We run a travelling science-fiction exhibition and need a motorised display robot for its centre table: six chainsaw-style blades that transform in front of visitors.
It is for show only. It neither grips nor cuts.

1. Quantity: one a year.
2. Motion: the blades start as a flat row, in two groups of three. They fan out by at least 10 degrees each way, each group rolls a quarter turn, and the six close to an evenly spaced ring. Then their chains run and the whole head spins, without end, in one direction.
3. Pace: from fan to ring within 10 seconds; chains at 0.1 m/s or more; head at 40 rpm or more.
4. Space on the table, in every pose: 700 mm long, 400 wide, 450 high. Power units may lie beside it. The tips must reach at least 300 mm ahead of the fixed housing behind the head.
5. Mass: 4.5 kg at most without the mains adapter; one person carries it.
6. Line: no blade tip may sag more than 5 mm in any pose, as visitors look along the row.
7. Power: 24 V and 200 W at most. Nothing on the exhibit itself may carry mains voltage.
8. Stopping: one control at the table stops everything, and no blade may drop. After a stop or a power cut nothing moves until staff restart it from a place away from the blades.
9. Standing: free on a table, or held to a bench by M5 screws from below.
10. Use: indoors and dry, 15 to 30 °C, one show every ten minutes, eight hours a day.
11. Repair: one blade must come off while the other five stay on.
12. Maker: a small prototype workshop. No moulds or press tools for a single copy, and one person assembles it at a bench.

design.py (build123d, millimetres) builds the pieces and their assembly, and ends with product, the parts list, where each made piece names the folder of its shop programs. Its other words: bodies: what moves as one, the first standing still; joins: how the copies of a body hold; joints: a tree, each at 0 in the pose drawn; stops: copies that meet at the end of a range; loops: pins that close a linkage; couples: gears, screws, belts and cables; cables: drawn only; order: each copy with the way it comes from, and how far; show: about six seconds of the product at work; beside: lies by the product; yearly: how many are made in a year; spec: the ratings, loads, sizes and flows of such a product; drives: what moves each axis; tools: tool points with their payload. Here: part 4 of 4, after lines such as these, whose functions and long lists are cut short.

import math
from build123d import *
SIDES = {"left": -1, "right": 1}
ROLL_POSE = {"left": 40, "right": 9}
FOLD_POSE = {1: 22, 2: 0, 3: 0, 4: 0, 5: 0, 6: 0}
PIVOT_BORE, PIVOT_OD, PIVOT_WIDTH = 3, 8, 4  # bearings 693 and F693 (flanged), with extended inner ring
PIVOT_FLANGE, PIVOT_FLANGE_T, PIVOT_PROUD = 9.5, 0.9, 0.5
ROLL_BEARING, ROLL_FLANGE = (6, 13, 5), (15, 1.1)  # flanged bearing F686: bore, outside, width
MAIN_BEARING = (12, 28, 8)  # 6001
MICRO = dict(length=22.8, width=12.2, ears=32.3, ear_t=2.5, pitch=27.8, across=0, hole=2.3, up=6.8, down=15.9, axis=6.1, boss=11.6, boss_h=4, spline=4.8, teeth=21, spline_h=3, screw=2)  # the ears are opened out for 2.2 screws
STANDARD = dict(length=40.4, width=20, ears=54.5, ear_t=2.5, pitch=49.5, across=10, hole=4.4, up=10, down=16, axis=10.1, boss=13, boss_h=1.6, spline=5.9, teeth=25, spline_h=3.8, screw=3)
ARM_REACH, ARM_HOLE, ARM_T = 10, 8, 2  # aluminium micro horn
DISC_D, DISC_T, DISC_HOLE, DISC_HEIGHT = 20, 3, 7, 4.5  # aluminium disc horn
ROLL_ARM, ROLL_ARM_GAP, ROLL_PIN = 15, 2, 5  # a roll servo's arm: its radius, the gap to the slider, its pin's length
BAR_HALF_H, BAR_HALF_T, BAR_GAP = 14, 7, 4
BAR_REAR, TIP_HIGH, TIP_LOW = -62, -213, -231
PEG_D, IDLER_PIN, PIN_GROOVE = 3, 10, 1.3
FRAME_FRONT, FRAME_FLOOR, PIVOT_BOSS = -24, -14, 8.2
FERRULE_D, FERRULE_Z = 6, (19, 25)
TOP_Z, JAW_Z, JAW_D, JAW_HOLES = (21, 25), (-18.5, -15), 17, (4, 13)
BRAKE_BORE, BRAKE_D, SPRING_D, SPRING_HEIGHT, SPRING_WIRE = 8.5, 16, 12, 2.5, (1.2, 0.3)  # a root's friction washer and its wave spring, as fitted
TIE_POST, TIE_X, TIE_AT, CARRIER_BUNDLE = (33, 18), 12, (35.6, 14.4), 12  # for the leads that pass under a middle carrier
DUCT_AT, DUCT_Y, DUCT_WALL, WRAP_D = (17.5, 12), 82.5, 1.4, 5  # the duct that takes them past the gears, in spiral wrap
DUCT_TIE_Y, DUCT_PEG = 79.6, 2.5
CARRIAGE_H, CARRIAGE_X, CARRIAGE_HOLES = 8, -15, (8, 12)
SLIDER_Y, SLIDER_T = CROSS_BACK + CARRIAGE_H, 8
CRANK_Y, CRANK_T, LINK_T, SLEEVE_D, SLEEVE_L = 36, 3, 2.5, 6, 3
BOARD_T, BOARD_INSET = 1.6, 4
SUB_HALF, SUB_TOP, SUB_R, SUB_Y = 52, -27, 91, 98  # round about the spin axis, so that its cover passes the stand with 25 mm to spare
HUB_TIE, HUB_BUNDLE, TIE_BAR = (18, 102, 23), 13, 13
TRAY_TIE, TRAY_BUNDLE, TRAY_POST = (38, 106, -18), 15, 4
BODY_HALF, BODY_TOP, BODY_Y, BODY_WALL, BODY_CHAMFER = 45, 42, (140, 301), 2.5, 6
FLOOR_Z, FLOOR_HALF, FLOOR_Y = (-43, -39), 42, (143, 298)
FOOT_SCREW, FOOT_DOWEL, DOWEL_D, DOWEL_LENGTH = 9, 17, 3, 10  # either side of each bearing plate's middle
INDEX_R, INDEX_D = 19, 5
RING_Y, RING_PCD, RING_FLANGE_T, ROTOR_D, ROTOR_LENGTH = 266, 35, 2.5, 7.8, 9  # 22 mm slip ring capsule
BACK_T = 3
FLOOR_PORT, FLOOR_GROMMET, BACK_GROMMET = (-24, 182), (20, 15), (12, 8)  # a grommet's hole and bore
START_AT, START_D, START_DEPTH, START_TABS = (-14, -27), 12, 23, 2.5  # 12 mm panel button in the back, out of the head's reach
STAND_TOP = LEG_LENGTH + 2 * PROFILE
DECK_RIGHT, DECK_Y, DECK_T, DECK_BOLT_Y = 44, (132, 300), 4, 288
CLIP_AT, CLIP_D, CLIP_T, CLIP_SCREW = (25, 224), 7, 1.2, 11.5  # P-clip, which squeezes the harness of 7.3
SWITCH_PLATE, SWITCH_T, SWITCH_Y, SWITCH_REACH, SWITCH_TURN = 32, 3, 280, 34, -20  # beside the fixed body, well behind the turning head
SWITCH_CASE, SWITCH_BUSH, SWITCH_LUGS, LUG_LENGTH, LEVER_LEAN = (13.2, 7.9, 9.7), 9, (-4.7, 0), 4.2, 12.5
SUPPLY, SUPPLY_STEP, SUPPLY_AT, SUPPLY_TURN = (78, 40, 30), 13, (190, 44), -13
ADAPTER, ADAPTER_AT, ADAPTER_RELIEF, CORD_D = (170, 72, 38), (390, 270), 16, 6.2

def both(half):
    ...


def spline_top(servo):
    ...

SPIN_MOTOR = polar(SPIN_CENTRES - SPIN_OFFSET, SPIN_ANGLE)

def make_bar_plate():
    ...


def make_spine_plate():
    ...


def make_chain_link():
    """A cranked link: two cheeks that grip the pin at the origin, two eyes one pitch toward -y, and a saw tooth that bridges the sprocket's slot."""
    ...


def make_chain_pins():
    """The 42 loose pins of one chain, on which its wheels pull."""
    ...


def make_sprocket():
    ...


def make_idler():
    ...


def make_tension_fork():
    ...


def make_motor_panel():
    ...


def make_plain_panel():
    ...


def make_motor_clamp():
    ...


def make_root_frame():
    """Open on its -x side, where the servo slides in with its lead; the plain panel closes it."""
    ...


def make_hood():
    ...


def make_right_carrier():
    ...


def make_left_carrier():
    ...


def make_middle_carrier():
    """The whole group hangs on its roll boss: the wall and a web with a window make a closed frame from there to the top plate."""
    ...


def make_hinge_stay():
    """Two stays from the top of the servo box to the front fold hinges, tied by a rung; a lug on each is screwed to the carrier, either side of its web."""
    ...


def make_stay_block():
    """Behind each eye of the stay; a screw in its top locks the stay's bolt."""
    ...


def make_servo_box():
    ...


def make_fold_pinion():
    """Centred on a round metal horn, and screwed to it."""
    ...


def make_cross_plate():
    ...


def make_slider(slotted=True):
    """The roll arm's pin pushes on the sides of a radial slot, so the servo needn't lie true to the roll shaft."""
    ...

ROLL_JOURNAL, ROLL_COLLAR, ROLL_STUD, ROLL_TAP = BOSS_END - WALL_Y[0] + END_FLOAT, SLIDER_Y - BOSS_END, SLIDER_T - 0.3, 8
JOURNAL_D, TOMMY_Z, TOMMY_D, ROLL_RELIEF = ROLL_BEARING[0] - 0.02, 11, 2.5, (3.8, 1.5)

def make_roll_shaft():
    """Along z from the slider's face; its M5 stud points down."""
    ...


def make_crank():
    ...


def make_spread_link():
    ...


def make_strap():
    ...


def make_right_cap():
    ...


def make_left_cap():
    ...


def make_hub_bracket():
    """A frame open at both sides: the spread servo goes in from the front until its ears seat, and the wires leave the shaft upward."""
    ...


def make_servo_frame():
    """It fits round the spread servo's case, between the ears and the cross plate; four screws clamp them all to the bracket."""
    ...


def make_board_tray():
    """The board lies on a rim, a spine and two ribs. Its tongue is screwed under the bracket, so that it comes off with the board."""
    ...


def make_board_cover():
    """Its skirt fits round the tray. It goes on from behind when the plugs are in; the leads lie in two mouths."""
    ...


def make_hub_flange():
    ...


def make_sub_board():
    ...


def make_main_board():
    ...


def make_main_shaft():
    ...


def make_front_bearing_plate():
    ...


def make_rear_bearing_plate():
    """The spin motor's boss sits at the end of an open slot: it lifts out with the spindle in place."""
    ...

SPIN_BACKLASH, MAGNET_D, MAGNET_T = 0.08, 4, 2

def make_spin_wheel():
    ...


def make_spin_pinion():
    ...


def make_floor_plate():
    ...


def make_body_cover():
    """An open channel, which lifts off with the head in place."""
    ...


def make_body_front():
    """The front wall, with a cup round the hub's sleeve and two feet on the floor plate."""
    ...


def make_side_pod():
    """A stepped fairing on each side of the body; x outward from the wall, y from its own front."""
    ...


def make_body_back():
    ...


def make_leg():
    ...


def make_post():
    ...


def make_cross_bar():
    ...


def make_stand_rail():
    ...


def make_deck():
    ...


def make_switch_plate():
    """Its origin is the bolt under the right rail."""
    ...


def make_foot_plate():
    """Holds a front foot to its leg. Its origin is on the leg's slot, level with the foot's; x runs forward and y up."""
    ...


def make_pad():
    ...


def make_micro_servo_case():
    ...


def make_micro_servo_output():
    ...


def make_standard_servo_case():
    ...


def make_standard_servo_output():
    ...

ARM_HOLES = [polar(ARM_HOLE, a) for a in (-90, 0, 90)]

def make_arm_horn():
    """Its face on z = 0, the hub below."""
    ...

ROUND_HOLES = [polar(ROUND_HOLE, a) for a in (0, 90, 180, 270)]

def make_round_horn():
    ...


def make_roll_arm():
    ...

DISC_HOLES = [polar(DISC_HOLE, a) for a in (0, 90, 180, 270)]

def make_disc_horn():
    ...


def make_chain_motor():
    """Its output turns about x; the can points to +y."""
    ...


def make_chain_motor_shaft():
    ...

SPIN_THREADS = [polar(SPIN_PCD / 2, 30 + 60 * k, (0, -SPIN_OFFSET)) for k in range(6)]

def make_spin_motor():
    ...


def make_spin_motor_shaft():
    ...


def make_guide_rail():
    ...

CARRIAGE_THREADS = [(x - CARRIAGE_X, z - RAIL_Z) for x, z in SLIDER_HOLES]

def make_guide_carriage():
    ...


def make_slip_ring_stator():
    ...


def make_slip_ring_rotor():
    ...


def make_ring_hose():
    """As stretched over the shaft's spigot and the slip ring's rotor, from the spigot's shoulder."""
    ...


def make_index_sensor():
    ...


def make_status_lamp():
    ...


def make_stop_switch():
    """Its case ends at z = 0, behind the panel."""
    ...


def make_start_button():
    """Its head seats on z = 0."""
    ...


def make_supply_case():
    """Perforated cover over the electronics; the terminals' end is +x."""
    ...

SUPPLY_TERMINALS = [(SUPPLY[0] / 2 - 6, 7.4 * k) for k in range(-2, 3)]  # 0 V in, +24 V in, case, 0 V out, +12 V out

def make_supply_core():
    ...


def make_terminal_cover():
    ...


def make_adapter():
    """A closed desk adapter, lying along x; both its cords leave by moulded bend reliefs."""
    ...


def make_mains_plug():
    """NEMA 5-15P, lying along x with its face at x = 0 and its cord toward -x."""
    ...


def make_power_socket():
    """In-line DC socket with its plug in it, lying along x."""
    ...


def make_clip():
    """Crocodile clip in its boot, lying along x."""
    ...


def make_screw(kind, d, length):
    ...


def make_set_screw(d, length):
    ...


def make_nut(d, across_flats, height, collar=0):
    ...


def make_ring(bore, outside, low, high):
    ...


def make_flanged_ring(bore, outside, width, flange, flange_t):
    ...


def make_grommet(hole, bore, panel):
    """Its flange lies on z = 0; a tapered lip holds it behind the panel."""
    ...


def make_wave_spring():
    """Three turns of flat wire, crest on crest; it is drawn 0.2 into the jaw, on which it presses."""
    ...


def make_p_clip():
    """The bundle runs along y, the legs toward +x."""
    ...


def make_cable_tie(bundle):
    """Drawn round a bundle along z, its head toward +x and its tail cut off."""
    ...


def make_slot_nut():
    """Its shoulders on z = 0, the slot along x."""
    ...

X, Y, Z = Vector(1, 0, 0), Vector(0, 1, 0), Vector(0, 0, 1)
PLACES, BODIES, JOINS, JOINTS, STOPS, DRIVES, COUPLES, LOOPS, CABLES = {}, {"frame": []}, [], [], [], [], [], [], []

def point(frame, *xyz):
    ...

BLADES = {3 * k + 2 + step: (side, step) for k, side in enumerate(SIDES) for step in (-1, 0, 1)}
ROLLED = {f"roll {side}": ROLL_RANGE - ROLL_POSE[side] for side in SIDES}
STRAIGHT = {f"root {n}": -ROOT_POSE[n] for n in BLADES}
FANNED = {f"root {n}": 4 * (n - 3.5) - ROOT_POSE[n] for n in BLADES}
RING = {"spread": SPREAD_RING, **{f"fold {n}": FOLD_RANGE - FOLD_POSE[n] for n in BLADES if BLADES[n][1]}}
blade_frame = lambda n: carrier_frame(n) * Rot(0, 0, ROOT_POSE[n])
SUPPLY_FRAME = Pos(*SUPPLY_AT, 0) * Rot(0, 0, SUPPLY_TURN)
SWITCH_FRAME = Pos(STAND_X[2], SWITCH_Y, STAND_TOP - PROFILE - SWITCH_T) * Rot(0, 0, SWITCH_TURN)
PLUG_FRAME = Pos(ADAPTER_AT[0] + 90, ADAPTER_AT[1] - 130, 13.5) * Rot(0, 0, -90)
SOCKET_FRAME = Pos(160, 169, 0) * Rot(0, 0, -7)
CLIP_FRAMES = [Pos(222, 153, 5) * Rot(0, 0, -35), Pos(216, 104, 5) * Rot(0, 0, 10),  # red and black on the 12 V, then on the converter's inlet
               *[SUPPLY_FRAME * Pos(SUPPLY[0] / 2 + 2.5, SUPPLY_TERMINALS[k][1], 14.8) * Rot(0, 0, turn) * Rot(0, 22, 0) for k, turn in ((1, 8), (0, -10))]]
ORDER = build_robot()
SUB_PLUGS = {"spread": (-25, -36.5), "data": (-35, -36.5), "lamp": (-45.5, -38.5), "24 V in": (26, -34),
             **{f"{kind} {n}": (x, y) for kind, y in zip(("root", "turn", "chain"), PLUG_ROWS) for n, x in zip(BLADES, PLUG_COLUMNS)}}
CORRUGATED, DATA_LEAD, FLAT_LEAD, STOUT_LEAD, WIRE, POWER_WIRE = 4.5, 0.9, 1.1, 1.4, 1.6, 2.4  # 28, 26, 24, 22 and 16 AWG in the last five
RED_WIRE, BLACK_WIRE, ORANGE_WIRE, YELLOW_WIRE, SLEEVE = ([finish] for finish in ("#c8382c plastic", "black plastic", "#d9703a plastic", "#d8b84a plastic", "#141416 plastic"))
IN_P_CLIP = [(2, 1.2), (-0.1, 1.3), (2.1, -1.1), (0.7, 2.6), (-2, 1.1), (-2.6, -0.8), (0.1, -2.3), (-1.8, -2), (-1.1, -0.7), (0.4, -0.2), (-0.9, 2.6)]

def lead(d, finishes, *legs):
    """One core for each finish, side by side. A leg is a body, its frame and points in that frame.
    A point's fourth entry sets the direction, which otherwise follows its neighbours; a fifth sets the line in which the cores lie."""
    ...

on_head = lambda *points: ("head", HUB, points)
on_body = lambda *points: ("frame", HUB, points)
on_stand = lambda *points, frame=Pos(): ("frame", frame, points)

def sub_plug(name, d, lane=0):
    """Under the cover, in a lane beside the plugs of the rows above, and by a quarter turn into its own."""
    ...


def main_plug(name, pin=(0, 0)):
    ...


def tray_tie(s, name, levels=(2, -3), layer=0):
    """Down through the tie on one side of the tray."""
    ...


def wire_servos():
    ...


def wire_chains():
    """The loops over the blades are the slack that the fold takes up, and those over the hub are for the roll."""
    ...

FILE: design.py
def wire_stand():
    back = lambda leg: (leg[0], leg[1], [(*p[:3], *(-v for v in p[3:])) for p in reversed(leg[2])])
    lug = lambda k: on_stand(*[(SWITCH_LUGS[k] - SWITCH_REACH, 0, -SWITCH_CASE[2] - LUG_LENGTH - drop, Z) for drop in (4, -1)], frame=SWITCH_FRAME)
    terminal = lambda k, out=6: on_stand((*SUPPLY_TERMINALS[k], 15, X), (SUPPLY[0] / 2 + out, SUPPLY_TERMINALS[k][1], 15, X), frame=SUPPLY_FRAME)
    clip = lambda k, *along: on_stand(*[(x, 0, 0, -X) for x in along], frame=CLIP_FRAMES[k])
    socket = lambda y: on_stand((1, y, 6, -X), (-8, y, 5, -X), frame=SOCKET_FRAME)
    ring = lambda x, z: on_body((x, RING_Y + 27, z, Y), (x, BODY_Y[1] + 6, z, Y), (8 + 2 * x, BODY_Y[1] + 18, z - 20), (18 + 2 * x, BODY_Y[1] + 2, -76 - z), (22 + x, 260, -105 + z))
    climb = lambda k: on_stand((94 - 1.5 * k, 206 + 2.2 * k, 84), (74, 234 + 2.4 * k, 152), (52, 247 + 1.6 * k, 173 + 1.6 * k))
    adapter = lambda side: on_stand(*[(ADAPTER_AT[0] + side * (ADAPTER[0] / 2 + ADAPTER_RELIEF + more), ADAPTER_AT[1], ADAPTER[2] / 2, X * side) for more in (-1, 4)])

    def gripped(k):
        """Through the P-clip, which takes the pull of the twelve wires that leave the deck."""
        x, z = map(sum, zip(IN_P_CLIP[k], (CLIP_AT[0], STAND_TOP + DECK_T + CLIP_T + CLIP_D / 2)))
        return on_stand((x, CLIP_AT[1] + 6, z, -Y), (x, CLIP_AT[1] - 6, z, -Y))

    # rotor side of the slip ring: through the hose and the shaft, out of the bracket's window
    rotor = lambda z: on_head((0, RING_Y - 8, z, -Y), (0, 93, z, -Y), (0, 78 + z, 14, Z))
    inlet = [(-SUB_PLUGS["24 V in"][0], SUB_Y + BOARD_T + 5, SUB_TOP + z, -Z) for z in (8, -4)]  # its socket faces the board's top edge
    lead(4, BLACK_WIRE, rotor(-1.2), on_head((-2, 87, 29), (-6, 102, 34), (-18, 116, 22), (-26, 113, 0), *inlet))
    lead(DATA_LEAD, BLACK_WIRE * 2, rotor(2.2), on_head((2, 90, 28), (4, 108, 31), (24, 121, 19), (35, 116, 0)), tray_tie(1, "data"), sub_plug("data", DATA_LEAD))
    # stator side: 24 V from the relay, its return, and the serial line
    lead(POWER_WIRE, RED_WIRE, ring(1.6, 1), gripped(4), on_stand((28, 198, 192), (32, 184, 201)), main_plug("24 V out", (0.5, 2)))
    lead(POWER_WIRE, BLACK_WIRE, ring(0, -1.8), gripped(6), on_stand((24, 198, 190), (30, 180, 204)), main_plug("24 V out", (0.5, -2)))
    lead(DATA_LEAD, YELLOW_WIRE + ORANGE_WIRE, ring(-1.6, 1), gripped(5), on_stand((18, 202, 182), (4, 190, 198), (-10, 188, 193)), main_plug("data"))
    # mains to the adapter, and its 24 V
    lead(CORD_D, BLACK_WIRE, adapter(1), on_stand((ADAPTER_AT[0] + 124, ADAPTER_AT[1] - 24, 6), (ADAPTER_AT[0] + 102, ADAPTER_AT[1] - 58, 6)), on_stand((-52, 0, 0, X), (-45, 0, 0, X), frame=PLUG_FRAME))
    lead(5, BLACK_WIRE, adapter(-1), on_stand((ADAPTER_AT[0] - 122, ADAPTER_AT[1] - 20, 8), (ADAPTER_AT[0] - 98, ADAPTER_AT[1] - 56, 2.5), (292, 178, 2.5), (280, 150, 2.5), (244, 158, 3)), on_stand((58, 0, 6, -X), (55, 0, 6, -X), frame=SOCKET_FRAME))
    lead(POWER_WIRE, RED_WIRE, socket(-3), on_stand((126, 174, 14)), climb(0), gripped(0), on_stand((38, 196, 186), (39, 168, 206)), main_plug("24 V in", (-0.5, -2)))
    lead(POWER_WIRE, BLACK_WIRE, socket(3), on_stand((126, 181, 14)), climb(1), gripped(2), on_stand((36, 197, 190), (39, 172, 202)), main_plug("24 V in", (-0.5, 2)))
    # the twin lead that feeds the converter
    for k, finish, slot, pin in ((0, ["#5a2420 plastic"], 1, 3.75), (1, BLACK_WIRE, 3, 1.25)):
        lead(WIRE, finish, terminal(1 - k, 3.5))
        lead(WIRE, finish, back(clip(2 + k, 33)), on_stand((284 + 6 * k, 24 - 14 * k, 2), (300 + 2 * k, 70, 2), (276 + 2 * k, 140 + k, 7), (226 + k, 176 + 2 * k, 2), (186, 188 + 2 * k, 2), (140, 208 + 2 * k, 12)),
             climb(3 + k), gripped(slot), on_stand((22 - 2 * k, 200, 186)), main_plug("converter", (pin, 0.5)))
    # 12 V
    lead(POWER_WIRE, RED_WIRE, terminal(4), on_stand((254, 68, 6), (266, 102, 3)), clip(0, 44, 33))
    lead(POWER_WIRE, BLACK_WIRE, terminal(3), on_stand((262, 58, 4), (273, 90, 7)), clip(1, 44, 33))
    lead(WIRE, ORANGE_WIRE, clip(0, 1, -2), on_stand((206, 142, 2), (176, 150, 2), (124, 166, 10)), climb(-1), gripped(10), on_stand((24, 203, 178), (12, 195, 191)), main_plug("converter", (-3.75, 0.5)))
    lead(WIRE, YELLOW_WIRE, clip(1, 1, -6), on_stand((194, 92, 1), (170, 86, 1), (160, 104, 1), (184, 112, 3), (186, 130, 1), (150, 140, 4), (110, 170, 24)), climb(2), gripped(9),
         on_stand((23, 204, 176), (14, 196, 188)), main_plug("converter", (-1.25, 0.5)))
    # stop switch
    for k in (0, 1):
        lead(WIRE, ORANGE_WIRE, back(lug(k)), on_stand((98 + 4 * k, 281, 104), (112 + 4 * k, 226, 70)), climb(-2 - k), gripped(7 + k), on_stand((17 + 2 * k, 203, 176), (7, 191.5 - 2 * k, 194)), main_plug("stop", (2.5 * k - 1.25, 0.5)))
    # start button, spin motor and index sensor, through the floor's grommet
    for k, x in enumerate(both(START_TABS)):
        tab = [(START_AT[0] + x, BODY_Y[1] + BACK_T - START_DEPTH + y, START_AT[1], -Y) for y in (1, -2)]
        lead(STOUT_LEAD, ORANGE_WIRE, on_body(*tab, (-30 + 2 * k, 250, -32), (-30 + 2 * k, 204, -29), (FLOOR_PORT[0] - 3 + 2 * k, FLOOR_PORT[1] + 4, -41, -Z)), main_plug("start", (2 * k - 1, 0.5)))
    lead(3.5, BLACK_WIRE, on_body((SPIN_MOTOR[0] - 13, 161.5, SPIN_MOTOR[1] - 3, -X), (-10, 164, 13), (-22, 174, -14), (FLOOR_PORT[0] - 2, FLOOR_PORT[1] - 2, -41, -Z)), main_plug("motor"))
    lead(FLAT_LEAD, ["#4a2c20 plastic"] + RED_WIRE + ORANGE_WIRE, on_body((0, 218, INDEX_R, -Y), (-8, 200, 17), (-21, 186, -6), (FLOOR_PORT[0] + 3, FLOOR_PORT[1] + 2, -41, -Z)), main_plug("index"))


wire_servos()
wire_chains()
wire_stand()


# ================================================================ pieces
GUNMETAL, HOOD_GREY, CARRIER_GREY, BLACK = "#383b47 paint", "#687083 paint", "#b9b7ba plastic", "#17171a plastic"
ALU, SHEET_ALU, PROFILE_ALU, STEEL = "aluminium 6061-T6", "aluminium 5052-H32", "aluminium 6063-T6", "free-cutting steel 11SMnPb30"
tapped = lambda d, start, end, male=False: {"male": male, "d": d, "pitch": {2: 0.4, 3: 0.5, 4: 0.7, 5: 0.8, 6: 0.75, 12: 0.75}[d], "from": list(start), "to": list(end)}
MADE = {
    "Bar plate": ("PETG", GUNMETAL), "Spine plate": ("PETG", GUNMETAL), "Chain link": ("PA12", "#a9acb4 paint"),
    "Sprocket": ("PA12", BLACK), "Idler": ("PA12", "#8d909a plastic"), "Tension fork": ("PA12", "#8d909a plastic"),
    "Motor panel": ("PA12", GUNMETAL), "Plain panel": ("PA12", GUNMETAL), "Motor clamp": ("PA12", BLACK), "Root frame": ("PA12", BLACK), "Hood": ("PA12", HOOD_GREY),
    "Right carrier": ("PA12", CARRIER_GREY), "Left carrier": ("PA12", CARRIER_GREY), "Middle carrier": ("PA12", CARRIER_GREY), "Servo box": ("PA12", BLACK), "Fold pinion": ("PA12", BLACK),
    "Hinge stay": (SHEET_ALU, "aluminium"), "Cross plate": (SHEET_ALU, "black anodised aluminium"), "Slider": (SHEET_ALU, "black anodised aluminium"), "Crank": (SHEET_ALU, "black anodised aluminium"),
    "Strap": (SHEET_ALU, "aluminium"), "Spread link": ("acetal (POM)", BLACK), "Roll shaft": (STEEL, "blackened steel"), "Right cap": ("PA12", "#2c2d33 plastic"), "Left cap": ("PA12", "#2c2d33 plastic"),
    "Hub bracket": ("PA12", "#e6e5ea plastic"), "Servo frame": ("PA12", BLACK), "Stay block": (ALU, "aluminium"), "Board tray": ("PA12", BLACK), "Board cover": ("PA12", BLACK),
    "Hub flange": (ALU, "black anodised aluminium"), "Sub board": ("FR4", "green"), "Main board": ("FR4", "green"),
    "Main shaft": ("stainless steel 304", "stainless steel"), "Front bearing plate": (ALU, "aluminium"), "Rear bearing plate": (ALU, "aluminium"), "Spin wheel": (ALU, "aluminium"), "Spin pinion": ("brass C360", "brass"),
    "Floor plate": (SHEET_ALU, "aluminium"), "Body cover": ("PETG", BLACK), "Body front": ("PA12", BLACK), "Side pod": ("PA12", "#24252b plastic"), "Body back": ("PETG", BLACK),
    "Leg": (PROFILE_ALU, "aluminium"), "Post": (PROFILE_ALU, "aluminium"), "Cross bar": (PROFILE_ALU, "aluminium"), "Stand rail": (PROFILE_ALU, "aluminium"),
    "Deck": (SHEET_ALU, "#5f5a55 paint"), "Switch plate": (SHEET_ALU, "#6f5a48 paint"), "Foot plate": (SHEET_ALU, "aluminium"), "Pad": ("foam", "#7fb3e0 plastic"),
}
BUS = "serial bus with position read-back and overload cut-out, JST XH plug"
MICRO_NAME = f"hobby servo micro 14 g, metal gears, {BUS}, 6 V, 0.34 N m"
ROOT_NAME = f"hobby servo micro 20 g, coreless, steel gears, ball raced, {BUS}, 6 V, 0.54 N m"
STANDARD_NAME = f"hobby servo standard low profile 48 g, metal gears, ball raced, {BUS}, 6 V, 1.2 N m"
CHAIN_MOTOR_NAME = "right-angle worm gear motor N20, 6 V, 100 rpm, 0.05 N m, 0.7 A stalled"
SPIN_MOTOR_NAME = "gear motor 37 mm, 12 V, 100 rpm, 0.35 N m, encoder"
RAIL_NAME = "profile rail and carriage miniature 7, standard, 45 long, 0.98 kN"
PIVOT_NAME = "flanged ball bearing F693ZZ 3 x 8 x 4, extended inner ring"
ROOT_BEARING_NAME = "ball bearing 693ZZ 3 x 8 x 4, extended inner ring"
ROLL_NAME = "flanged ball bearing F686ZZ 6 x 13 x 5"
RING_NAME = "slip ring capsule 22 mm, 12 ways of 2 A"
SUPPLY_NAME = "enclosed DC-DC converter 24 V to 12 V, 24 W, 2 A, 78 x 40 x 30, with overload cut-out"
bought = lambda name, material, finish, grams, threads=None: {"bought": name, "material": material, "finish": finish, "grams": grams, **({"threads": threads} if threads else {})}
horn_thread = lambda servo: [tapped(servo["screw"], (0, 0, spline_top(servo)), (0, 0, spline_top(servo) - servo["spline_h"] - 1.5))]
BOUGHT = {
    "Micro servo case": bought(MICRO_NAME, "pa6, glass-filled", "black plastic", 13.2),
    "Micro servo output": bought(MICRO_NAME, "brass", "brass", 0.7, horn_thread(MICRO)),
    "Root servo case": bought(ROOT_NAME, "aluminium", "black anodised aluminium", 19.2),
    "Root servo output": bought(ROOT_NAME, "steel", "steel", 0.8, horn_thread(MICRO)),
    "Standard servo case": bought(STANDARD_NAME, "pa6, glass-filled", "black plastic", 46.8),
    "Standard servo output": bought(STANDARD_NAME, "steel", "steel", 1.2, horn_thread(STANDARD)),
    "Arm horn": bought("servo horn, 21 teeth, three arms, aluminium", "aluminium", "black anodised aluminium", 0.6, [tapped(2, (x, y, 0), (x, y, -ARM_T)) for x, y in ARM_HOLES]),
    "Round horn": bought("servo disc horn, 21 teeth, 14 mm, aluminium", "aluminium", "black anodised aluminium", 0.8, [tapped(2, (x, y, 0), (x, y, -ARM_T)) for x, y in ROUND_HOLES]),
    "Roll arm": bought("servo arm, 25 teeth, 15 mm, aluminium", "aluminium", "black anodised aluminium", 1.3, [tapped(3, (ROLL_ARM, 0, 0), (ROLL_ARM, 0, -DISC_T))]),
    "Chain pins": bought("hinge pins 1.5 x 6.8, one end knurled to 1.6, 42 loose ones as a chain's pins", "steel", "steel", 4),
    "Disc horn": bought("servo disc horn, 25 teeth, 20 mm, aluminium", "aluminium", "aluminium", 1.8, [tapped(3, (x, y, 0), (x, y, -DISC_T)) for x, y in DISC_HOLES]),
    "Chain motor": bought(CHAIN_MOTOR_NAME, "steel", "steel", 14),
    "Chain motor shaft": bought(CHAIN_MOTOR_NAME, "steel", "steel", 0.8),
    "Spin motor": bought(SPIN_MOTOR_NAME, "steel", "steel", 170, [tapped(3, (x, y, 0), (x, y, -3)) for x, y in SPIN_THREADS]),
    "Spin motor shaft": bought(SPIN_MOTOR_NAME, "steel", "steel", 7),
    "Guide rail": bought(RAIL_NAME, "steel", "steel", 10),
    "Guide carriage": bought(RAIL_NAME, "steel", "steel", 10, [tapped(2, (x, y, CARRIAGE_H), (x, y, CARRIAGE_H - 2.5)) for x, y in CARRIAGE_THREADS]),
    "Pivot bearing outer ring": bought(PIVOT_NAME, "steel", "steel", 0.7),
    "Pivot bearing inner ring": bought(PIVOT_NAME, "steel", "steel", 0.3),
    "Root bearing outer ring": bought(ROOT_BEARING_NAME, "steel", "steel", 0.6),
    "Root bearing inner ring": bought(ROOT_BEARING_NAME, "steel", "steel", 0.3),
    "Roll bearing outer ring": bought(ROLL_NAME, "steel", "steel", 2),
    "Roll bearing inner ring": bought(ROLL_NAME, "steel", "steel", 1),
    "Slip ring stator": bought(RING_NAME, "abs", "black plastic", 24),
    "Slip ring rotor": bought(RING_NAME, "abs", "black plastic", 4),
    "Ring hose": {**bought("silicone hose 7 x 10, 18 long", "silicone", "clear", 0.8), "flexible": True},
    "Index sensor": bought("Hall switch in a 5 mm barrel, 5 V, open collector", "brass", "nickel", 3),
    "Status lamp": bought("LED module, two red lamps, 6 V 10 mA, with resistor", "pbt", "#d8202c plastic", 0.5),
    "Stop switch": bought("toggle switch M6, on-off, SPST, 3 A 250 V", "steel", "nickel", 4.5, [tapped(6, (0, 0, 0), (0, 0, SWITCH_BUSH), True)]),
    "Switch nut": bought("panel nut M6 x 0.75", "brass", "nickel", 0.4, [tapped(6, (0, 0, 0), (0, 0, 2))]),
    "Start button": bought("panel push button 12 mm, momentary, flush, 2 A", "stainless steel 304", "stainless steel", 5.8, [tapped(START_D, (0, 0, 0), (0, 0, -12), True)]),
    "Button nut": bought("panel nut M12 x 0.75", "brass", "nickel", 1.1, [tapped(START_D, (0, 0, 0), (0, 0, 3))]),
    "Supply case": bought(SUPPLY_NAME, "aluminium", "aluminium", 20),
    "Supply core": bought(SUPPLY_NAME, "pbt", "black plastic", 75),
    "Terminal cover": bought(SUPPLY_NAME, "pc", "black plastic", 1),
    "Adapter": bought("closed desk adapter, mains to 24 V, 200 W, 8.3 A, with input fuse and overload cut-out, cords moulded in", "pc", "black plastic", 620),
    "Mains plug": bought("mains cord, three cores, with a moulded earthed plug, 10 A", "pvc", "black plastic", 27),
    "Power socket": bought("in-line DC socket 5.5 x 2.5 with plug, 10 A", "pvc", "black plastic", 12),
    "Red clip": bought("crocodile clip in a 34 mm boot, 3 A, red", "pvc", "#d8402c plastic", 4),
    "Black clip": bought("crocodile clip in a 34 mm boot, 3 A, black", "pvc", "black plastic", 4),
    "Slot nut": bought("hammer nut for profile 20, slot 6, M5, steel", "mild steel", "zinc steel", 1.1, [tapped(5, (0, 0, 1.3), (0, 0, -3.1))]),
    "Lead ferrule": bought("crimp ferrule, cord grip for a 4.5 mm sleeve, 6 x 6", "brass", "nickel", 0.5),
    "Link washer": bought("penny washer 3.2 x 12 x 1", "mild steel", "zinc steel", 0.8),
    "Pivot washer": bought("penny washer 3.2 x 12 x 1, black", "mild steel", "blackened steel", 0.8),
    "Friction washer": bought("friction washer 8.5 x 16 x 1, rubber-bonded cork, self-adhesive", "cork", "#4a3b2e plastic", 0.1),
    "Wave spring": {**bought("crest-to-crest wave spring 8.5 x 12, three turns, free height 4.3, 25 N/mm, 45 N at 2.5", "spring steel", "steel", 0.3), "flexible": True},
    "Duct tie": {**bought("nylon tie, 2.5 wide, black", "pa66", "black plastic", 0.2), "flexible": True},
    "Carrier tie": {**bought("nylon tie, 2.5 wide, black", "pa66", "black plastic", 0.2), "flexible": True},
    "Hub tie": {**bought("nylon tie, 2.5 wide, green", "pa66", "#2fa56a plastic", 0.2), "flexible": True},
    "Tray tie": {**bought("nylon tie, 2.5 wide, green", "pa66", "#2fa56a plastic", 0.2), "flexible": True},
    "P-clip": bought("nylon P-clip 7 mm, 10 wide, M4, black", "pa6", "black plastic", 0.7),
    "Floor grommet": {**bought("push-in grommet, hole 20, bore 15, 4 mm panel", "rubber", "black rubber", 2.2), "flexible": True},
    "Back grommet": {**bought("push-in grommet, hole 12, bore 8, 3 mm panel", "rubber", "black rubber", 1), "flexible": True},
    **{f"Spacer {n}": bought(f"aluminium round spacer M3 x {n}, plain, outside 6", "aluminium", "aluminium", round(0.055 * n, 2)) for n in (3, 5, 6, 20)},
    **{f"Main bearing {ring} ring": {"bought": "BEARING 6001"} for ring in ("outer", "inner")},
    **{name: {"bought": standard} for name, standard in {
        "Index magnet": "MAGNET 4x2", "Idler pin": "ISO2338 3x10", "Dowel": "ISO2338 3x10", "Insert M3": "INSERT M3x4", "Insert M4": "INSERT M4x8", "Nut M2": "ISO4032 M2", "Nut M3": "ISO4032 M3", "Lock nut M3": "ISO10511 M3",
        "Washer M3": "ISO7089 M3", "Washer M4": "ISO7089 M4", "Washer M5": "ISO7089 M5", "Set screw M2x4": "ISO4026 M2x4", "Set screw M3x5": "ISO4026 M3x5", "Set screw M4x5": "ISO4026 M4x5"}.items()},
}
# On the head and the spindle, every machine screw, set screw and plain nut goes in with a thread locker for plastics
SCREW_KINDS = {"Button": "ISO7380", "Cap": "ISO4762", "Pan": "ISO7045", "Tapping": "TAPPING"}
BOUGHT.update({name: {"bought": f"{SCREW_KINDS[name.split()[0]]} {name.split()[2]}"} for name in PLACES if name.split()[0] in SCREW_KINDS and "screw" in name})
for name in ("Pan screw M2x5", "Pan screw M2x6", "Button screw M3x10"):
    BOUGHT[name]["finish"] = "blackened steel"
for name in ("Button screw M3x16", "Button screw M5x50", "Button screw M5x6", "Cap screw M2x25", "Cap screw M3x25"):
    BOUGHT[name]["finish"] = "zinc steel"
PIECES = {**{name: {"folder": name.lower().replace(" ", "_"), "material": material, "finish": finish} for name, (material, finish) in MADE.items()}, **BOUGHT}
PIECES["Roll shaft"]["threads"] = [tapped(5, (0, 0, -ROLL_RELIEF[1]), (0, 0, -ROLL_STUD), True)]
PIECES["Slider"]["threads"] = [tapped(5, (0, 0, 0), (0, 0, SLIDER_T))]


def copies(name, shape):
    return [place * shape for place in PLACES[name]]


if __name__ == "__main__":
    assembly = Compound(children=[
        *copies("Bar plate", make_bar_plate()),  # Bar plate
        *copies("Spine plate", make_spine_plate()),  # Spine plate
        *copies("Chain link", make_chain_link()),  # Chain link
        *copies("Sprocket", make_sprocket()),  # Sprocket
        *copies("Idler", make_idler()),  # Idler
        *copies("Tension fork", make_tension_fork()),  # Tension fork
        *copies("Motor panel", make_motor_panel()),  # Motor panel
        *copies("Plain panel", make_plain_panel()),  # Plain panel
        *copies("Motor clamp", make_motor_clamp()),  # Motor clamp
        *copies("Root frame", make_root_frame()),  # Root frame
        *copies("Hood", make_hood()),  # Hood
        *copies("Right carrier", make_right_carrier()),  # Right carrier
        *copies("Left carrier", make_left_carrier()),  # Left carrier
        *copies("Middle carrier", make_middle_carrier()),  # Middle carrier
        *copies("Servo box", make_servo_box()),  # Servo box
        *copies("Fold pinion", make_fold_pinion()),  # Fold pinion
        *copies("Hinge stay", make_hinge_stay()),  # Hinge stay
        *copies("Stay block", make_stay_block()),  # Stay block
        *copies("Cross plate", make_cross_plate()),  # Cross plate
        *copies("Slider", make_slider()),  # Slider
        *copies("Crank", make_crank()),  # Crank
        *copies("Strap", make_strap()),  # Strap
        *copies("Spread link", make_spread_link()),  # Spread link
        *copies("Roll shaft", make_roll_shaft()),  # Roll shaft
        *copies("Right cap", make_right_cap()),  # Right cap
        *copies("Left cap", make_left_cap()),  # Left cap
        *copies("Hub bracket", make_hub_bracket()),  # Hub bracket
        *copies("Servo frame", make_servo_frame()),  # Servo frame
        *copies("Board tray", make_board_tray()),  # Board tray
        *copies("Board cover", make_board_cover()),  # Board cover
        *copies("Hub flange", make_hub_flange()),  # Hub flange
        *copies("Sub board", make_sub_board()),  # Sub board
        *copies("Main board", make_main_board()),  # Main board
        *copies("Main shaft", make_main_shaft()),  # Main shaft
        *copies("Front bearing plate", make_front_bearing_plate()),  # Front bearing plate
        *copies("Rear bearing plate", make_rear_bearing_plate()),  # Rear bearing plate
        *copies("Spin wheel", make_spin_wheel()),  # Spin wheel
        *copies("Spin pinion", make_spin_pinion()),  # Spin pinion
        *copies("Floor plate", make_floor_plate()),  # Floor plate
        *copies("Body cover", make_body_cover()),  # Body cover
        *copies("Body front", make_body_front()),  # Body front
        *copies("Side pod", make_side_pod()),  # Side pod
        *copies("Body back", make_body_back()),  # Body back
        *copies("Leg", make_leg()),  # Leg
        *copies("Post", make_post()),  # Post
        *copies("Cross bar", make_cross_bar()),  # Cross bar
        *copies("Stand rail", make_stand_rail()),  # Stand rail
        *copies("Deck", make_deck()),  # Deck
        *copies("Switch plate", make_switch_plate()),  # Switch plate
        *copies("Foot plate", make_foot_plate()),  # Foot plate
        *copies("Pad", make_pad()),  # Pad
        *copies("Micro servo case", make_micro_servo_case()),  # Micro servo case
        *copies("Micro servo output", make_micro_servo_output()),  # Micro servo output
        *copies("Root servo case", make_micro_servo_case()),  # Root servo case
        *copies("Root servo output", make_micro_servo_output()),  # Root servo output
        *copies("Standard servo case", make_standard_servo_case()),  # Standard servo case
        *copies("Standard servo output", make_standard_servo_output()),  # Standard servo output
        *copies("Arm horn", make_arm_horn()),  # Arm horn
        *copies("Round horn", make_round_horn()),  # Round horn
        *copies("Roll arm", make_roll_arm()),  # Roll arm
        *copies("Disc horn", make_disc_horn()),  # Disc horn
        *copies("Chain motor", make_chain_motor()),  # Chain motor
        *copies("Chain motor shaft", make_chain_motor_shaft()),  # Chain motor shaft
        *copies("Chain pins", make_chain_pins()),  # Chain pins
        *copies("Spin motor", make_spin_motor()),  # Spin motor

        *copies("Spin motor shaft", make_spin_motor_shaft()),  # Spin motor shaft
        *copies("Guide rail", make_guide_rail()),  # Guide rail
        *copies("Guide carriage", make_guide_carriage()),  # Guide carriage
        *copies("Pivot bearing outer ring", make_flanged_ring(4.9, PIVOT_OD, PIVOT_WIDTH, PIVOT_FLANGE, PIVOT_FLANGE_T)),  # Pivot bearing outer ring
        *copies("Pivot bearing inner ring", make_ring(PIVOT_BORE, 4.8, -PIVOT_PROUD, PIVOT_WIDTH + PIVOT_PROUD)),  # Pivot bearing inner ring
        *copies("Root bearing outer ring", make_ring(4.9, PIVOT_OD, 0, PIVOT_WIDTH)),  # Root bearing outer ring
        *copies("Root bearing inner ring", make_ring(PIVOT_BORE, 4.8, -PIVOT_PROUD, PIVOT_WIDTH + PIVOT_PROUD)),  # Root bearing inner ring
        *copies("Roll bearing outer ring", make_flanged_ring(8.5, *ROLL_BEARING[1:], *ROLL_FLANGE)),  # Roll bearing outer ring
        *copies("Roll bearing inner ring", make_ring(ROLL_BEARING[0], 8.4, 0, ROLL_BEARING[2])),  # Roll bearing inner ring
        *copies("Slip ring stator", make_slip_ring_stator()),  # Slip ring stator
        *copies("Slip ring rotor", make_slip_ring_rotor()),  # Slip ring rotor
        *copies("Ring hose", make_ring_hose()),  # Ring hose
        *copies("Index sensor", make_index_sensor()),  # Index sensor
        *copies("Status lamp", make_status_lamp()),  # Status lamp
        *copies("Stop switch", make_stop_switch()),  # Stop switch
        *copies("Switch nut", make_nut(6, 8, 2)),  # Switch nut
        *copies("Start button", make_start_button()),  # Start button
        *copies("Button nut", make_nut(START_D, 14, 3)),  # Button nut
        *copies("Supply case", make_supply_case()),  # Supply case
        *copies("Supply core", make_supply_core()),  # Supply core
        *copies("Terminal cover", make_terminal_cover()),  # Terminal cover
        *copies("Adapter", make_adapter()),  # Adapter
        *copies("Mains plug", make_mains_plug()),  # Mains plug
        *copies("Power socket", make_power_socket()),  # Power socket
        *copies("Red clip", make_clip()),  # Red clip
        *copies("Black clip", make_clip()),  # Black clip
        *copies("Slot nut", make_slot_nut()),  # Slot nut
        *copies("Lead ferrule", make_ring(CORRUGATED, FERRULE_D, *FERRULE_Z)),  # Lead ferrule
        *copies("Link washer", make_ring(3.2, 12, 0, 1)),  # Link washer
        *copies("Pivot washer", make_ring(3.2, SPRING_D, 0, 1)),  # Pivot washer
        *copies("Friction washer", make_ring(BRAKE_BORE, BRAKE_D, 0, FRAME_FLOOR - JAW_Z[1])),  # Friction washer
        *copies("Wave spring", make_wave_spring()),  # Wave spring
        *copies("Duct tie", make_cable_tie(WRAP_D + DUCT_PEG)),  # Duct tie
        *copies("Carrier tie", make_cable_tie(CARRIER_BUNDLE)),  # Carrier tie
        *copies("Hub tie", make_cable_tie(HUB_BUNDLE)),  # Hub tie
        *copies("Tray tie", make_cable_tie(TRAY_BUNDLE)),  # Tray tie
        *copies("P-clip", make_p_clip()),  # P-clip
        *copies("Floor grommet", make_grommet(*FLOOR_GROMMET, FLOOR_Z[1] - FLOOR_Z[0])),  # Floor grommet
        *copies("Back grommet", make_grommet(*BACK_GROMMET, BACK_T)),  # Back grommet
        *copies("Spacer 3", make_ring(3.2, SLEEVE_D, 0, 3)),  # Spacer 3
        *copies("Spacer 5", make_ring(3.2, SLEEVE_D, 0, ROLL_PIN)),  # Spacer 5
        *copies("Spacer 6", make_ring(3.2, SLEEVE_D, 0, 6)),  # Spacer 6
        *copies("Spacer 20", make_ring(3.2, SLEEVE_D, 0, 20)),  # Spacer 20
        *copies("Main bearing outer ring", make_ring(17.5, MAIN_BEARING[1], 0, MAIN_BEARING[2])),  # Main bearing outer ring
        *copies("Main bearing inner ring", make_ring(MAIN_BEARING[0], 17.4, 0, MAIN_BEARING[2])),  # Main bearing inner ring
        *copies("Index magnet", make_ring(0, MAGNET_D, 0, MAGNET_T)),  # Index magnet
        *copies("Idler pin", make_ring(0, PEG_D, 0, IDLER_PIN)),  # Idler pin
        *copies("Dowel", make_ring(0, DOWEL_D, 0, DOWEL_LENGTH)),  # Dowel
        *copies("Insert M3", make_ring(3, 4, -4, 0)),  # Insert M3
        *copies("Insert M4", make_ring(4, 5, -8, 0)),  # Insert M4
        *copies("Nut M2", make_nut(2, 4, 1.6)),  # Nut M2
        *copies("Nut M3", make_nut(3, 5.5, 2.4)),  # Nut M3
        *copies("Lock nut M3", make_nut(3, 5.5, 2.4, 1.6)),  # Lock nut M3
        *copies("Washer M3", make_ring(3.2, 7, 0, 0.5)),  # Washer M3
        *copies("Washer M4", make_ring(4.3, 9, 0, 0.8)),  # Washer M4
        *copies("Washer M5", make_ring(5.3, 10, 0, 1)),  # Washer M5
        *copies("Set screw M2x4", make_set_screw(2, 4)),  # Set screw M2x4
        *copies("Set screw M3x5", make_set_screw(3, 5)),  # Set screw M3x5
        *copies("Set screw M4x5", make_set_screw(4, 5)),  # Set screw M4x5
        *copies("Button screw M5x6", make_screw("ISO7380", 5, 6)),  # Button screw M5x6
        *copies("Button screw M5x50", make_screw("ISO7380", 5, 50)),  # Button screw M5x50
        *copies("Button screw M5x25", make_screw("ISO7380", 5, 25)),  # Button screw M5x25
        *copies("Button screw M5x8", make_screw("ISO7380", 5, 8)),  # Button screw M5x8
        *copies("Button screw M3x12", make_screw("ISO7380", 3, 12)),  # Button screw M3x12
        *copies("Button screw M4x8", make_screw("ISO7380", 4, 8)),  # Button screw M4x8
        *copies("Button screw M5x12", make_screw("ISO7380", 5, 12)),  # Button screw M5x12
        *copies("Cap screw M4x12", make_screw("ISO4762", 4, 12)),  # Cap screw M4x12
        *copies("Cap screw M3x8", make_screw("ISO4762", 3, 8)),  # Cap screw M3x8
        *copies("Tapping screw 2.9x13", make_screw("TAPPING", 2.9, 13)),  # Tapping screw 2.9x13
        *copies("Tapping screw 3.5x9.5", make_screw("TAPPING", 3.5, 9.5)),  # Tapping screw 3.5x9.5
        *copies("Tapping screw 3.5x19", make_screw("TAPPING", 3.5, 19)),  # Tapping screw 3.5x19
        *copies("Cap screw M2x6", make_screw("ISO4762", 2, 6)),  # Cap screw M2x6
        *copies("Cap screw M2x10", make_screw("ISO4762", 2, 10)),  # Cap screw M2x10
        *copies("Button screw M3x6", make_screw("ISO7380", 3, 6)),  # Button screw M3x6
        *copies("Button screw M3x8", make_screw("ISO7380", 3, 8)),  # Button screw M3x8
        *copies("Button screw M3x10", make_screw("ISO7380", 3, 10)),  # Button screw M3x10
        *copies("Button screw M3x30", make_screw("ISO7380", 3, 30)),  # Button screw M3x30
        *copies("Tapping screw 2.2x8", make_screw("TAPPING", 2.2, 8)),  # Tapping screw 2.2x8
        *copies("Pan screw M2x5", make_screw("ISO7045", 2, 5)),  # Pan screw M2x5
        *copies("Tapping screw 2.9x6.5", make_screw("TAPPING", 2.9, 6.5)),  # Tapping screw 2.9x6.5
        *copies("Tapping screw 2.9x9.5", make_screw("TAPPING", 2.9, 9.5)),  # Tapping screw 2.9x9.5
        *copies("Cap screw M3x25", make_screw("ISO4762", 3, 25)),  # Cap screw M3x25
        *copies("Button screw M3x16", make_screw("ISO7380", 3, 16)),  # Button screw M3x16
        *copies("Cap screw M2x25", make_screw("ISO4762", 2, 25)),  # Cap screw M2x25
        *copies("Pan screw M2x6", make_screw("ISO7045", 2, 6)),  # Pan screw M2x6
    ])

chains = lambda turns: {f"chain {n}": 360 * turns for n in BLADES}

product = {
    "name": "Six-blade transforming chainsaw",
    "yearly": 1,
    "pieces": PIECES,
    "bodies": BODIES,
    "joins": JOINS,
    "joints": JOINTS,
    "stops": STOPS,
    "loops": LOOPS,
    "couples": COUPLES,
    "drives": DRIVES,
    "tools": [{"on": f"Bar plate-{n}", "at": point(blade_frame(n), 0, TIP_LOW, -BAR_HALF_H), "payload_kg": 0} for n in BLADES],
    "cables": CABLES,
    "beside": [f"{name}-{k + 1}" for name in ("Pad", "Supply case", "Supply core", "Terminal cover", "Adapter", "Mains plug", "Power socket", "Red clip", "Black clip") for k in range(len(PLACES[name]))],
    "order": ORDER,
    "show": [
        {"move": {**STRAIGHT, "fold 1": -FOLD_POSE[1], **{f"roll {side}": -ROLL_POSE[side] for side in SIDES}}, "seconds": 0.8},
        {"move": FANNED, "seconds": 0.7},
        {"move": {**STRAIGHT, **ROLLED}, "seconds": 1.2},
        {"move": RING, "seconds": 1.3},
        {"move": chains(1), "seconds": 0.6, "steady": True},
        {"move": {"spin": 720, **chains(5)}, "seconds": 2.4, "steady": True},
    ],
    "spec": {"grams": 3960, "volts": 24, "watts": 200},
}
